Laboratory staff who run liquid chromatographs often need to join two lengths of capillary tube, to extend a line or bypass a column. They work at the bench, often in gloves, and want to make and open the joint by hand. Biological samples rule out metal in contact with the liquid. Very small loose pieces get lost or fitted backwards.

The product is a straight union with two finger-tightened fittings. It hangs on its tubes and passes flow either way. Its fittings must also screw into the laboratory's existing columns and detectors, and its ports must accept the laboratory's existing fittings.

The liquids are water, methanol, ethanol and acetonitrile. The loose pieces are sometimes autoclaved at 121 °C.

The maker is a precision plastics shop. Steel pins of about half a millimetre do not survive in its tools, and it has no labour for hand-finishing sealing faces.

| Item | Target or limit |
|---|---|
| Yearly volume | 20,000 unions |
| Tubes (given) | 1.59 mm outside, 0.5 mm bore |
| Existing ports (given) | 10-32 UNF, right hand, 4.83 × 0.794 mm, 5 mm deep; then a 40° included cone starting at 4.04 mm diameter |
| Liquid pressure, set by the pump | 350 bar, with both tubes held |
| Service temperature | 4 to 100 °C |
| Swept volume between tube ends | 0.4 µl at most |
| Tightening | 0.5 N m at most, within one turn past contact |
| Length with fittings in place | 55 mm at most |
| Circle swept when turning a fitting | 15 mm at most |
| Mass | 5 g at most |
| Smallest loose piece | at least 15 mm long |

# The design

**What the pressure does to a tube**

At 350 bar, or 35 MPa, the liquid pushes on the end of a 1.59 mm tube with 35 × π/4 × 1.59² = 69.5 N. Nothing outside the union holds the tube, so each fitting must both grip and seal it. The other main load is the user's hand. I set 450 N mm as the most that fingers should give, which leaves some room under the 0.5 N m limit.

**Where the two tubes meet**

The simplest layout is one plain bore in which the tube ends butt together. It adds almost no volume, but the first tube has no stop and can slide past the middle, and remaking one side can shift the other. I put a web between two separate ports instead, so each tube has its own floor.

The web costs volume. A 0.5 mm hole matches the tubes and holds 0.196 µl per millimetre of length. A 3 mm web would hold 0.59 µl, which is too much. At 1.4 mm the hole and its small countersinks hold 0.29 µl.

Each port follows the given thread and cone. The cone runs down to a 1.65 mm pilot, 2.5 mm long, which lets the tube sit at most 0.03 mm off centre. The floor is 10.8 mm from the mouth, so two ports and the web make a body 23 mm long.

**Gripping without a loose ferrule**

A nut with a separate ferrule is the familiar answer, but the ferrule would be only a few millimetres long and the brief rules that out. I make the ferrule the nose of the fitting. The union is then three pieces, and the shortest is 20.8 mm long.

A nose of 40° would match the seat and touch along about 2.5 mm of cone at once. The force would be spread out, and much of it would go into walls up to 1.2 mm thick. I choose 26° included, so the tip touches first on a narrow ring. The tip is 2.2 mm across with a 1.63 mm bore, which leaves a lip 0.285 mm thick that can close on the tube.

One turn advances the fitting 0.794 mm. I assume that 80% of this closes the lip and the rest is lost in the give of shank and seat. The first 30° or so takes up the 0.04 mm of play. At 225° the pinched band is 0.94 mm long. With the yielding lip pressing at 80 MPa and friction of 0.25, the grip is 0.25 × 80 × π × 1.59 × 0.94 = 93 N. Thread and seat friction cost an estimated 4.1 N mm for each newton of grip, so the torque by then is about 390 N mm. A thin or slippery tube may need up to 270°, but the user stops sooner if the torque reaches 450 N mm.

The seal has to be what ends the turn. At 270° the paddle is still 3.9 mm from the body, and the fitting's thread is about 0.26 mm short of the end of the port's thread. The thread's lead angle is 3.4° against a friction angle of 14°, so it does not unwind by itself.

**Something for fingers to turn**

A round head 12 mm across relies on friction. Even at a coefficient of 0.5 it needs a pinch of 450 / (12 × 0.5) = 75 N. On a flat paddle the finger and thumb push directly: with their forces 8 mm apart, 56 N each is enough. I make the paddle 12.2 mm wide, 8.8 mm long and 5.2 mm thick, with rounded side edges. It sweeps a 12.3 mm circle. Fine lines across both faces help against fingers sliding along the axis, and each face has a shallow oval field.

The other hand must hold the body, because twisting one paddle against the other would load the first joint. A smooth 9.8 mm barrel would be held by friction alone, so I add two opposite pads, 6.6 by 5.5 mm. They stand only 0.3 mm above the top of the barrel, but at their long edges the barrel curves away and leaves a step of about 1.1 mm.

**Material**

Metal is excluded. Polypropylene yields at roughly 30 MPa in tension, and the torque alone asks for more. At 450 N mm the root of the fitting's thread, about 3.86 mm across around a 1.8 mm bore, sees 42 MPa of shear. PEEK yields at about 57 MPa in shear at room temperature, so it carries this with a quarter in hand. Near 100 °C it keeps only some 60% of that, about 34 MPa, so a hot fitting must not be given the full torque; a lower limit for warm retightening has to be worked out. The 4.3 mm neck sees 30 MPa. If all the torque went into thread friction, the pull would be about 600 N. The thread is fully engaged over about 3.6 mm, which puts some π × 4.04 × 3.6 × 0.7 = 32 mm² in shear, at 19 MPa.

In the body, taking the wetted bore as 2.2 mm at the seal, the hoop stress is 35 × (4.9² + 1.1²) / (4.9² − 1.1²) = 39 MPa, against a tensile yield near 100 MPa. PEEK also suits the listed liquids, and its glass transition, about 143 °C, lies above the autoclave temperature. Both pieces are PEEK.

**Making sealing faces that need no finishing**

The yearly need is 20,000 bodies and 40,000 fittings. Turning a fitting from 13 mm rod would cut away over three quarters of the material, and the body's raised pads cannot be turned. I have both injection moulded.

For the body, two splits form the outside and two opposed unscrewing cores form the ports. Thread, seat and pilot of each port come from one core, so they run true and no parting line crosses the seal. The pads have 2° of draft. A 0.5 mm core pin would not last, so the hole through the web is drilled afterwards. A moulded spot in each floor, 0.7 mm across, starts the drill and keeps its burr below the tube's stop. The web is under three drill diameters thick, and a 1.5 mm drill shank passes the pilot.

For the fitting, the mould opens along the bore. An unsplit insert forms the nose, so the sealing cone has no parting line. Two splits form the paddle and thread, where a fine line does no harm because the thread stays dry. One through pin forms the bore: straight for 1.5 mm at the lip, then widening by 0.5° a side to 1.96 mm so that it draws out. A lead-in at the paddle end guides the tube.

**Putting it together**

There are no bought parts. The pieces are degated, washed and dried, the seats and noses are inspected, and the drilled hole is proved with light or air. One fitting is then screwed into each end until its nose just touches. Tightening without a tube would collapse the lip.

**Check against the brief**

- Volume of 20,000 a year: moulding suits it; not costed.
- Tubes and existing ports: met by size. The bore clears the tube by 0.04 mm, or 0.025 mm at the smallest size its gauge passes, and the thread and cone are as given. Threads are still to be gauged.
- 350 bar, body: to be tested. The pressure alone gives 39 MPa, well under yield at room temperature, but the wedged nose adds a local load on the seat, and heat lowers the yield.
- 350 bar, tubes held: to be tested. I work out 93 N against 69.5 N, but if friction is only 0.15 the grip is 56 N and the tube slips.
- 4 to 100 °C: missed at the usual setting. I estimate 65 N of grip when hot. Retightening warm, to 270°, should bring about 80 N; this needs a test. A tube that lets go under pressure sprays solvent at the user, so before release each fitting must gain a captive clamp on the dry part of the tube, proved by test to hold even a slippery tube at 350 bar and 100 °C without retightening. The model still lacks this clamp.
- Swept volume: met, 0.29 µl of the 0.4 µl allowed, and 0.34 µl if the hole is drilled to 0.55 mm.
- Flow either way: met; both ends of the body are alike.
- Tightening: 225° and about 0.39 N m as a rule, 270° or 0.45 N m at most, so within one turn. The torque rests on assumed friction and is to be tested.
- By hand, in gloves: not shown. Opening should take about 0.23 N m, less than tightening, but both are to be tried in wet gloves.
- Length: met, 49.6 mm against 55 mm.
- Swept circle: met, 12.3 mm against 15 mm.
- Mass: met; 2.8 cm³ at 1.32 g/cm³ is 3.7 g, under 5 g.
- Smallest piece: met, 20.8 mm, over the 15 mm asked.
- Liquids and autoclave: the material suits them; sizes after autoclaving are to be tested.

Some weak spots stay open. The lip keeps a set, so the fitting is a wearing part and goes a little deeper at each remake. I estimate the first set at 90°, or 0.2 mm, of the 0.26 mm that the thread has to spare. Beyond that the thread would end the turn, so the number of remakes must be found by test and told to the user, and the nose lengthened if it is too few. The gap around each tube in its pilot holds about 0.38 µl that the flow does not sweep; carry-over from it is to be measured. The body's thick middle needs long packing in the mould, and sample bodies must be cut to look for voids. A tool could shear the fitting, so none may be used, and the instructions must say so. Strong sulphuric or nitric acid attacks PEEK, and dichloromethane, THF and DMSO swell it.

design.py (build123d, millimetres) builds the pieces and their assembly, and ends with product, the parts list, where each made piece names the folder of its shop programs. Its other words: bodies: what moves as one, the first standing still; joints: a tree, each at 0 in the pose drawn; holds_by: the pair that keeps a setting, or hand, or load; stops: copies that meet at the end of a range; order: each copy with the way it comes from, and how far; show: about six seconds of the product at work; stands: false if it is held, hung or bolted down; comes_out: pulls right out; yearly: how many are made in a year; spec: the ratings, loads, sizes and flows of such a product.

FILE: design.py
"""PEEK union for 1/16 inch tube, with two one-piece fingertight fittings."""
from math import pi, radians, tan

from build123d import *


# 10-32 UNF coned port, for 1/16 inch tube
tube_d = 1.59
thread_d = 4.83
pitch = 0.794
port_thread_l = 5  # the seat starts where the thread ends
port_minor_d = 4.04
mouth_chamfer = 0.3  # outside the major diameter; it runs on down to the crests
seat_angle = 40  # included
pilot_d = 1.65  # centres the tube
web = 1.4  # between the two floors that stop the tubes
through_d = 0.5
spot_d, spot_depth = 0.7, 0.3  # in each floor: starts the drill, and keeps its burr below the tube's stop

# Body
body_d, body_l, body_edge_r = 9.8, 23, 0.15
pad_l, pad_w, pad_r = 6.6, 5.5, 0.25
pad_h = 0.3  # above the barrel; its twin underneath gives fingers a second flat
pad_draft = 2

# Fitting: solid paddle, and neck
paddle_l, paddle_w = 8.8, 12.2
paddle_t = 5.2
paddle_side_r, paddle_end_r, paddle_root_r = 2, 0.7, 0.15
paddle_draft = 1
grain_lines, grain_pitch = 35, 0.22
grain_w, grain_depth = 0.18, 0.02
oval_l, oval_w, oval_depth = 6.6, 7.5, 0.15  # sunken field
shank_showing = 4.5
neck_d, neck_l, neck_r = 4.3, 0.5, 0.4

# Fitting: 10-32 UNF coned nose, and bore for 1/16 inch tube
nose_angle = 26  # included; more slender than the seat, so that the lip closes first
nose_l = 3.2  # keeps the thread short of the end of the port's
tip_d = 2.2
lip_bore_d, lip_bore_l = 1.63, 1.5  # straight where it grips; pin-gauged, 1.615 go and 1.65 no-go
bore_draft = 0.5  # widens toward the paddle
lead_in = 0.5
# The empty fittings stand as packed, with the nose just touching the seat; they are tightened only on a tube
tighten, tighten_most = 225, 270  # degrees past that touch: as a rule, and on a thin or slippery tube


def slope(included):
    """Gain in diameter a millimetre along a cone."""
    return 2 * tan(radians(included / 2))


def seat_depth(d):
    """Depth from the port's mouth at which the seat is d across."""
    return port_thread_l + (port_minor_d - d) / slope(seat_angle)


# Depths from the port's mouth
port_depth = (body_l - web) / 2
tip_depth = seat_depth(tip_d)

# Lengths from the nose's tip
nose_d = tip_d + nose_l * slope(nose_angle)
thread_start = nose_l + (thread_d - nose_d) / 2
paddle_start = tip_depth + shank_showing
thread_end = paddle_start - neck_l - (thread_d - neck_d) / slope(120)
paddle_mid = paddle_start + paddle_l / 2
fitting_l = paddle_start + paddle_l
bore_end_d = lip_bore_d + (fitting_l - lead_in - lip_bore_l) * slope(2 * bore_draft)

axis_z = body_d / 2 + pad_h
tip_x = body_l / 2 - tip_depth


def turned(steps):
    """A round solid about X, from (x, diameter) steps in rising x."""
    with BuildPart() as solid:
        with BuildSketch():
            Polygon((steps[0][0], 0), (steps[-1][0], 0), *[(x, d / 2) for x, d in reversed(steps)], align=None)
        revolve(axis=Axis.X)
    return solid.part


def port_room():
    """The 10-32 coned port at the body's +X end: floor with its spot, pilot, seat, thread and mouth."""
    steps = [(port_depth + spot_depth, spot_d - spot_depth * slope(90)), (port_depth, spot_d),
             (port_depth, pilot_d), (seat_depth(pilot_d), pilot_d), (port_thread_l, port_minor_d),
             (port_thread_l, thread_d), (mouth_chamfer, thread_d), (0, thread_d + 2 * mouth_chamfer)]
    return turned([(body_l / 2 - depth, d) for depth, d in steps])


def bore_room():
    """The tube's way through a fitting: lip, drafted bore and lead-in."""
    return turned([(0, lip_bore_d), (lip_bore_l, lip_bore_d), (fitting_l - lead_in, bore_end_d),
                   (fitting_l, bore_end_d + 2 * lead_in)])


def make_body(ported=True):
    """Axis along X, origin in the middle of the web."""
    with BuildPart() as body:
        # Barrel
        with BuildSketch(Plane.YZ):
            Circle(body_d / 2)
        extrude(amount=body_l / 2, both=True)
        fillet(body.edges().filter_by(GeomType.CIRCLE), body_edge_r)
        # Grip pads
        flare = axis_z * slope(2 * pad_draft)
        with BuildSketch():
            RectangleRounded(pad_l + flare, pad_w + flare, 2 * pad_r)
        extrude(amount=axis_z, taper=pad_draft)
        fillet(body.faces().sort_by(Axis.Z)[-1].edges(), pad_r)
        mirror(about=Plane.XY)
        if ported:
            # Two ports, and the hole through the web
            with PolarLocations(0, 2):
                add(port_room(), mode=Mode.SUBTRACT)
            with BuildSketch(Plane.YZ):
                Circle(through_d / 2)
            extrude(amount=web, both=True, mode=Mode.SUBTRACT)
    return body.part


def make_fitting(bored=True):
    """Axis along X, origin at the nose's tip, paddle toward +X."""
    with BuildPart() as fitting:
        # Upper half of the paddle, drafted from the parting line, with its grip lines and oval field
        with BuildSketch():
            with Locations((paddle_mid, 0)):
                Rectangle(paddle_l, paddle_w)
        extrude(amount=paddle_t / 2, taper=paddle_draft)
        fillet(fitting.edges().group_by(Axis.Z)[-1].filter_by(Axis.X), paddle_side_r)
        for end, radius in ((-1, paddle_end_r), (0, paddle_root_r)):
            fillet(fitting.faces().sort_by(Axis.X)[end].edges().sort_by(Axis.Z)[1:], radius)
        with BuildSketch(Plane.XZ):
            with Locations((paddle_mid - (paddle_end_r - paddle_root_r) / 2, paddle_t / 2)):
                with GridLocations(grain_pitch, 0, grain_lines, 1):
                    Polygon((-grain_w / 2, 0), (0, -grain_depth), (grain_w / 2, 0), align=None)
        extrude(amount=paddle_w / 2, both=True, mode=Mode.SUBTRACT)
        with BuildSketch(Plane.XY.offset(paddle_t / 2)):
            with Locations((paddle_mid, 0)):
                Ellipse(oval_l / 2, oval_w / 2)
        extrude(amount=-oval_depth, mode=Mode.SUBTRACT)
        mirror(about=Plane.XY)
        # Nose, 10-32 shank, and the neck with its blend into the paddle
        with BuildSketch():
            with BuildLine():
                blend = (paddle_start + paddle_t / 2 * tan(radians(paddle_draft)) - neck_r, neck_d / 2)
                Polyline((paddle_mid, 0), (0, 0), (0, tip_d / 2), (nose_l, nose_d / 2), (thread_start, thread_d / 2),
                         (thread_end, thread_d / 2), (paddle_start - neck_l, neck_d / 2), blend)
                root = JernArc(blend, (1, 0), neck_r, 90) @ 1
                Polyline(root, (paddle_mid, neck_d / 2), (paddle_mid, 0))
            make_face()
        revolve(axis=Axis.X)
        if bored:
            add(bore_room(), mode=Mode.SUBTRACT)
    return fitting.part


if __name__ == "__main__":
    body, fitting = make_body(), make_fitting()
    assembly = Compound(children=[
        Location((0, 0, axis_z)) * body,  # Body-1
        Location((-tip_x, 0, axis_z), (0, 0, 180)) * fitting,  # Fitting-1
        Location((tip_x, 0, axis_z)) * fitting,  # Fitting-2
    ])

sides = [("left", "Fitting-1", -1), ("right", "Fitting-2", 1)]
port_threads = [{"male": False, "d": thread_d, "pitch": pitch, "from": [s * body_l / 2, 0, 0],
                 "to": [s * (body_l / 2 - port_thread_l), 0, 0]} for side, copy, s in sides]
fitting_threads = [{"male": True, "d": thread_d, "pitch": pitch, "from": [nose_l, 0, 0], "to": [thread_end, 0, 0]}]
off = -round(360 * (tip_depth - nose_l) / pitch)  # degrees until the thread lets go
end_x = tip_x + fitting_l
rated_bar = 350
tube_push = 69  # N, of that pressure on a 1/16 inch tube's end
friction, lip_mpa = 0.25, 80  # PEEK on PEEK; mean pressure of the yielding lip on the tube
lip_share = 0.8  # of the travel closes the lip; the rest is the give of shank, threads and seat
free_torque, torque_arm = 3, 4.1  # N mm; N mm more in thread and seat for each newton of grip
breakaway_share, set_angle = 0.6, 90  # of the tightening torque; degrees that the lip keeps as a set
fed = round(fitting_l + 5)  # the tube is fed until 5 stand past the nose


def grip(angle):
    """N with which the lip holds a tube, so many degrees past the touch: 72 at a half turn, 93 as tightened, 115 at most."""
    squeeze = lip_share * pitch * angle / 360 * slope(seat_angle) - (lip_bore_d - tube_d)
    band = max(squeeze, 0) / (slope(seat_angle) - slope(nose_angle))
    return friction * lip_mpa * pi * tube_d * band


tightening = [[angle, round(free_torque + torque_arm * grip(angle))] for angle in (off, *range(0, tighten + 1, 45))]
loosening = [[tighten, round(breakaway_share * tightening[-1][1])], [set_angle, free_torque], [off, free_torque]]


def turn_act(act, curve):
    """Finger and thumb turn a paddle while the other hand holds the body by its pads; both ends work alike."""
    return {"act": act, "joint": "left", "from": curve[0][0], "to": curve[-1][0], "grip": "Fitting-1",
            "at": [-tip_x - paddle_mid, 0, axis_z], "hold": "Body-1",
            "by": [["Fitting-1", "Body-1"]], "curve": curve, "source": "worked"}


def tube_act(act, hold, by, curve):
    """The user's tube, which is not drawn, is gripped and pushed or pulled along a fitting's bore."""
    return {"act": act, "mate": "1/16 inch PEEK tube", "from": curve[0][0], "to": curve[-1][0],
            "hold": hold, "by": [by], "curve": curve, "source": "estimated"}


product = {
    "name": "PEEK union with two fingertight fittings, 10-32",
    "yearly": 20000,
    "stands": False,  # it is held in the hand, and hangs on its tubes in use
    "pieces": {
        "Body": {"folder": "body", "material": "PEEK", "finish": "#cdcbb4 plastic", "threads": port_threads},
        "Fitting": {"folder": "fitting", "material": "PEEK", "finish": "#2f62b4 plastic", "threads": fitting_threads},
    },
    "bodies": {"body": ["Body-1"], **{f"{side} fitting": [copy] for side, copy, s in sides}},
    "joints": [{"name": side, "type": "screw", "on": "body", "moves": f"{side} fitting", "at": [s * body_l / 2, 0, axis_z],
                "axis": [-s, 0, 0], "pitch": pitch, "range": [off, tighten_most], "comes_out": True,
                "holds_by": [copy, "Body-1"]} for side, copy, s in sides],
    # The turn ends on the seal: the nose wedges in the seat until fingers can turn it no further
    "stops": [{"joint": side, "at": tighten_most, "between": [copy, "Body-1"]} for side, copy, s in sides],
    "order": [{"put": ["Body-1"]}, *[{"put": [copy], "from": [s, 0, 0], "travel": 10} for side, copy, s in sides]],
    "show": [{"move": {side: angle}, "seconds": 1.5} for side, copy, s in sides for angle in (-1260, 0)],
    "spec": {
        "size": [2 * end_x, paddle_w, 2 * axis_z],
        "grams": 3.7,
        "mates": [["Body-1", "10-32 port"], ["Fitting-1", "10-32 fitting"]],
        "wetted": ["Body-1", "Fitting-1", "Fitting-2"],
        "meets": ["water", "ethanol", "methanol", "acetonitrile", "autoclave"],
        "range_c": [4, 100],  # in service; the loose pieces are autoclaved at 121 C without pressure in them
        "bar": rated_bar,
        "flows": [{"of": "water", "bar": rated_bar, "in": [lead_in - end_x, 0, axis_z], "out": [end_x - lead_in, 0, axis_z],
                   "bore": through_d}],
        # The torque is the most that fingers should give; no tool is used
        "loads": [{"in": "Body-1", "bar": rated_bar}, *[{"joint": side, "newton_metres": 0.45} for side, copy, s in sides],
                  *[{"on": copy, "newtons": tube_push, "way": [s, 0, 0]} for side, copy, s in sides]],
        "acts": [
            turn_act("unscrew the fitting nut", [[0, free_torque], [off, free_torque]]),
            tube_act("feed the tube through the fitting", "Fitting-1", "only the curl of the tube, which slides free in the bore",
                     [[0, 0], [round(fitting_l), 0.1], [fed, 0.1]]),
            tube_act("bottom the tube in the port", "Body-1", "the port's floor; the tube slides free in the pilot",
                     [[0, 0], [round(port_depth - 0.1, 1), 0.1], [port_depth, 3]]),
            turn_act("screw in and tighten the fitting nut", tightening),
            # A light tug shows that the lip has caught; the rating is proved under pressure
            tube_act("tug the tube lightly", "Body-1", "grip of the closed lip on the tube", [[0, 0], [0.05, 10]]),
            turn_act("loosen and unscrew the fitting nut", loosening),
            tube_act("pull the tube out", "Fitting-1", "the lip's set, until the tube's end has passed it",
                     [[0, 0], [0.5, 8], [round(port_depth - tip_depth), 3], [5, 0.1], [fed, 0]]),
        ],
    },
}
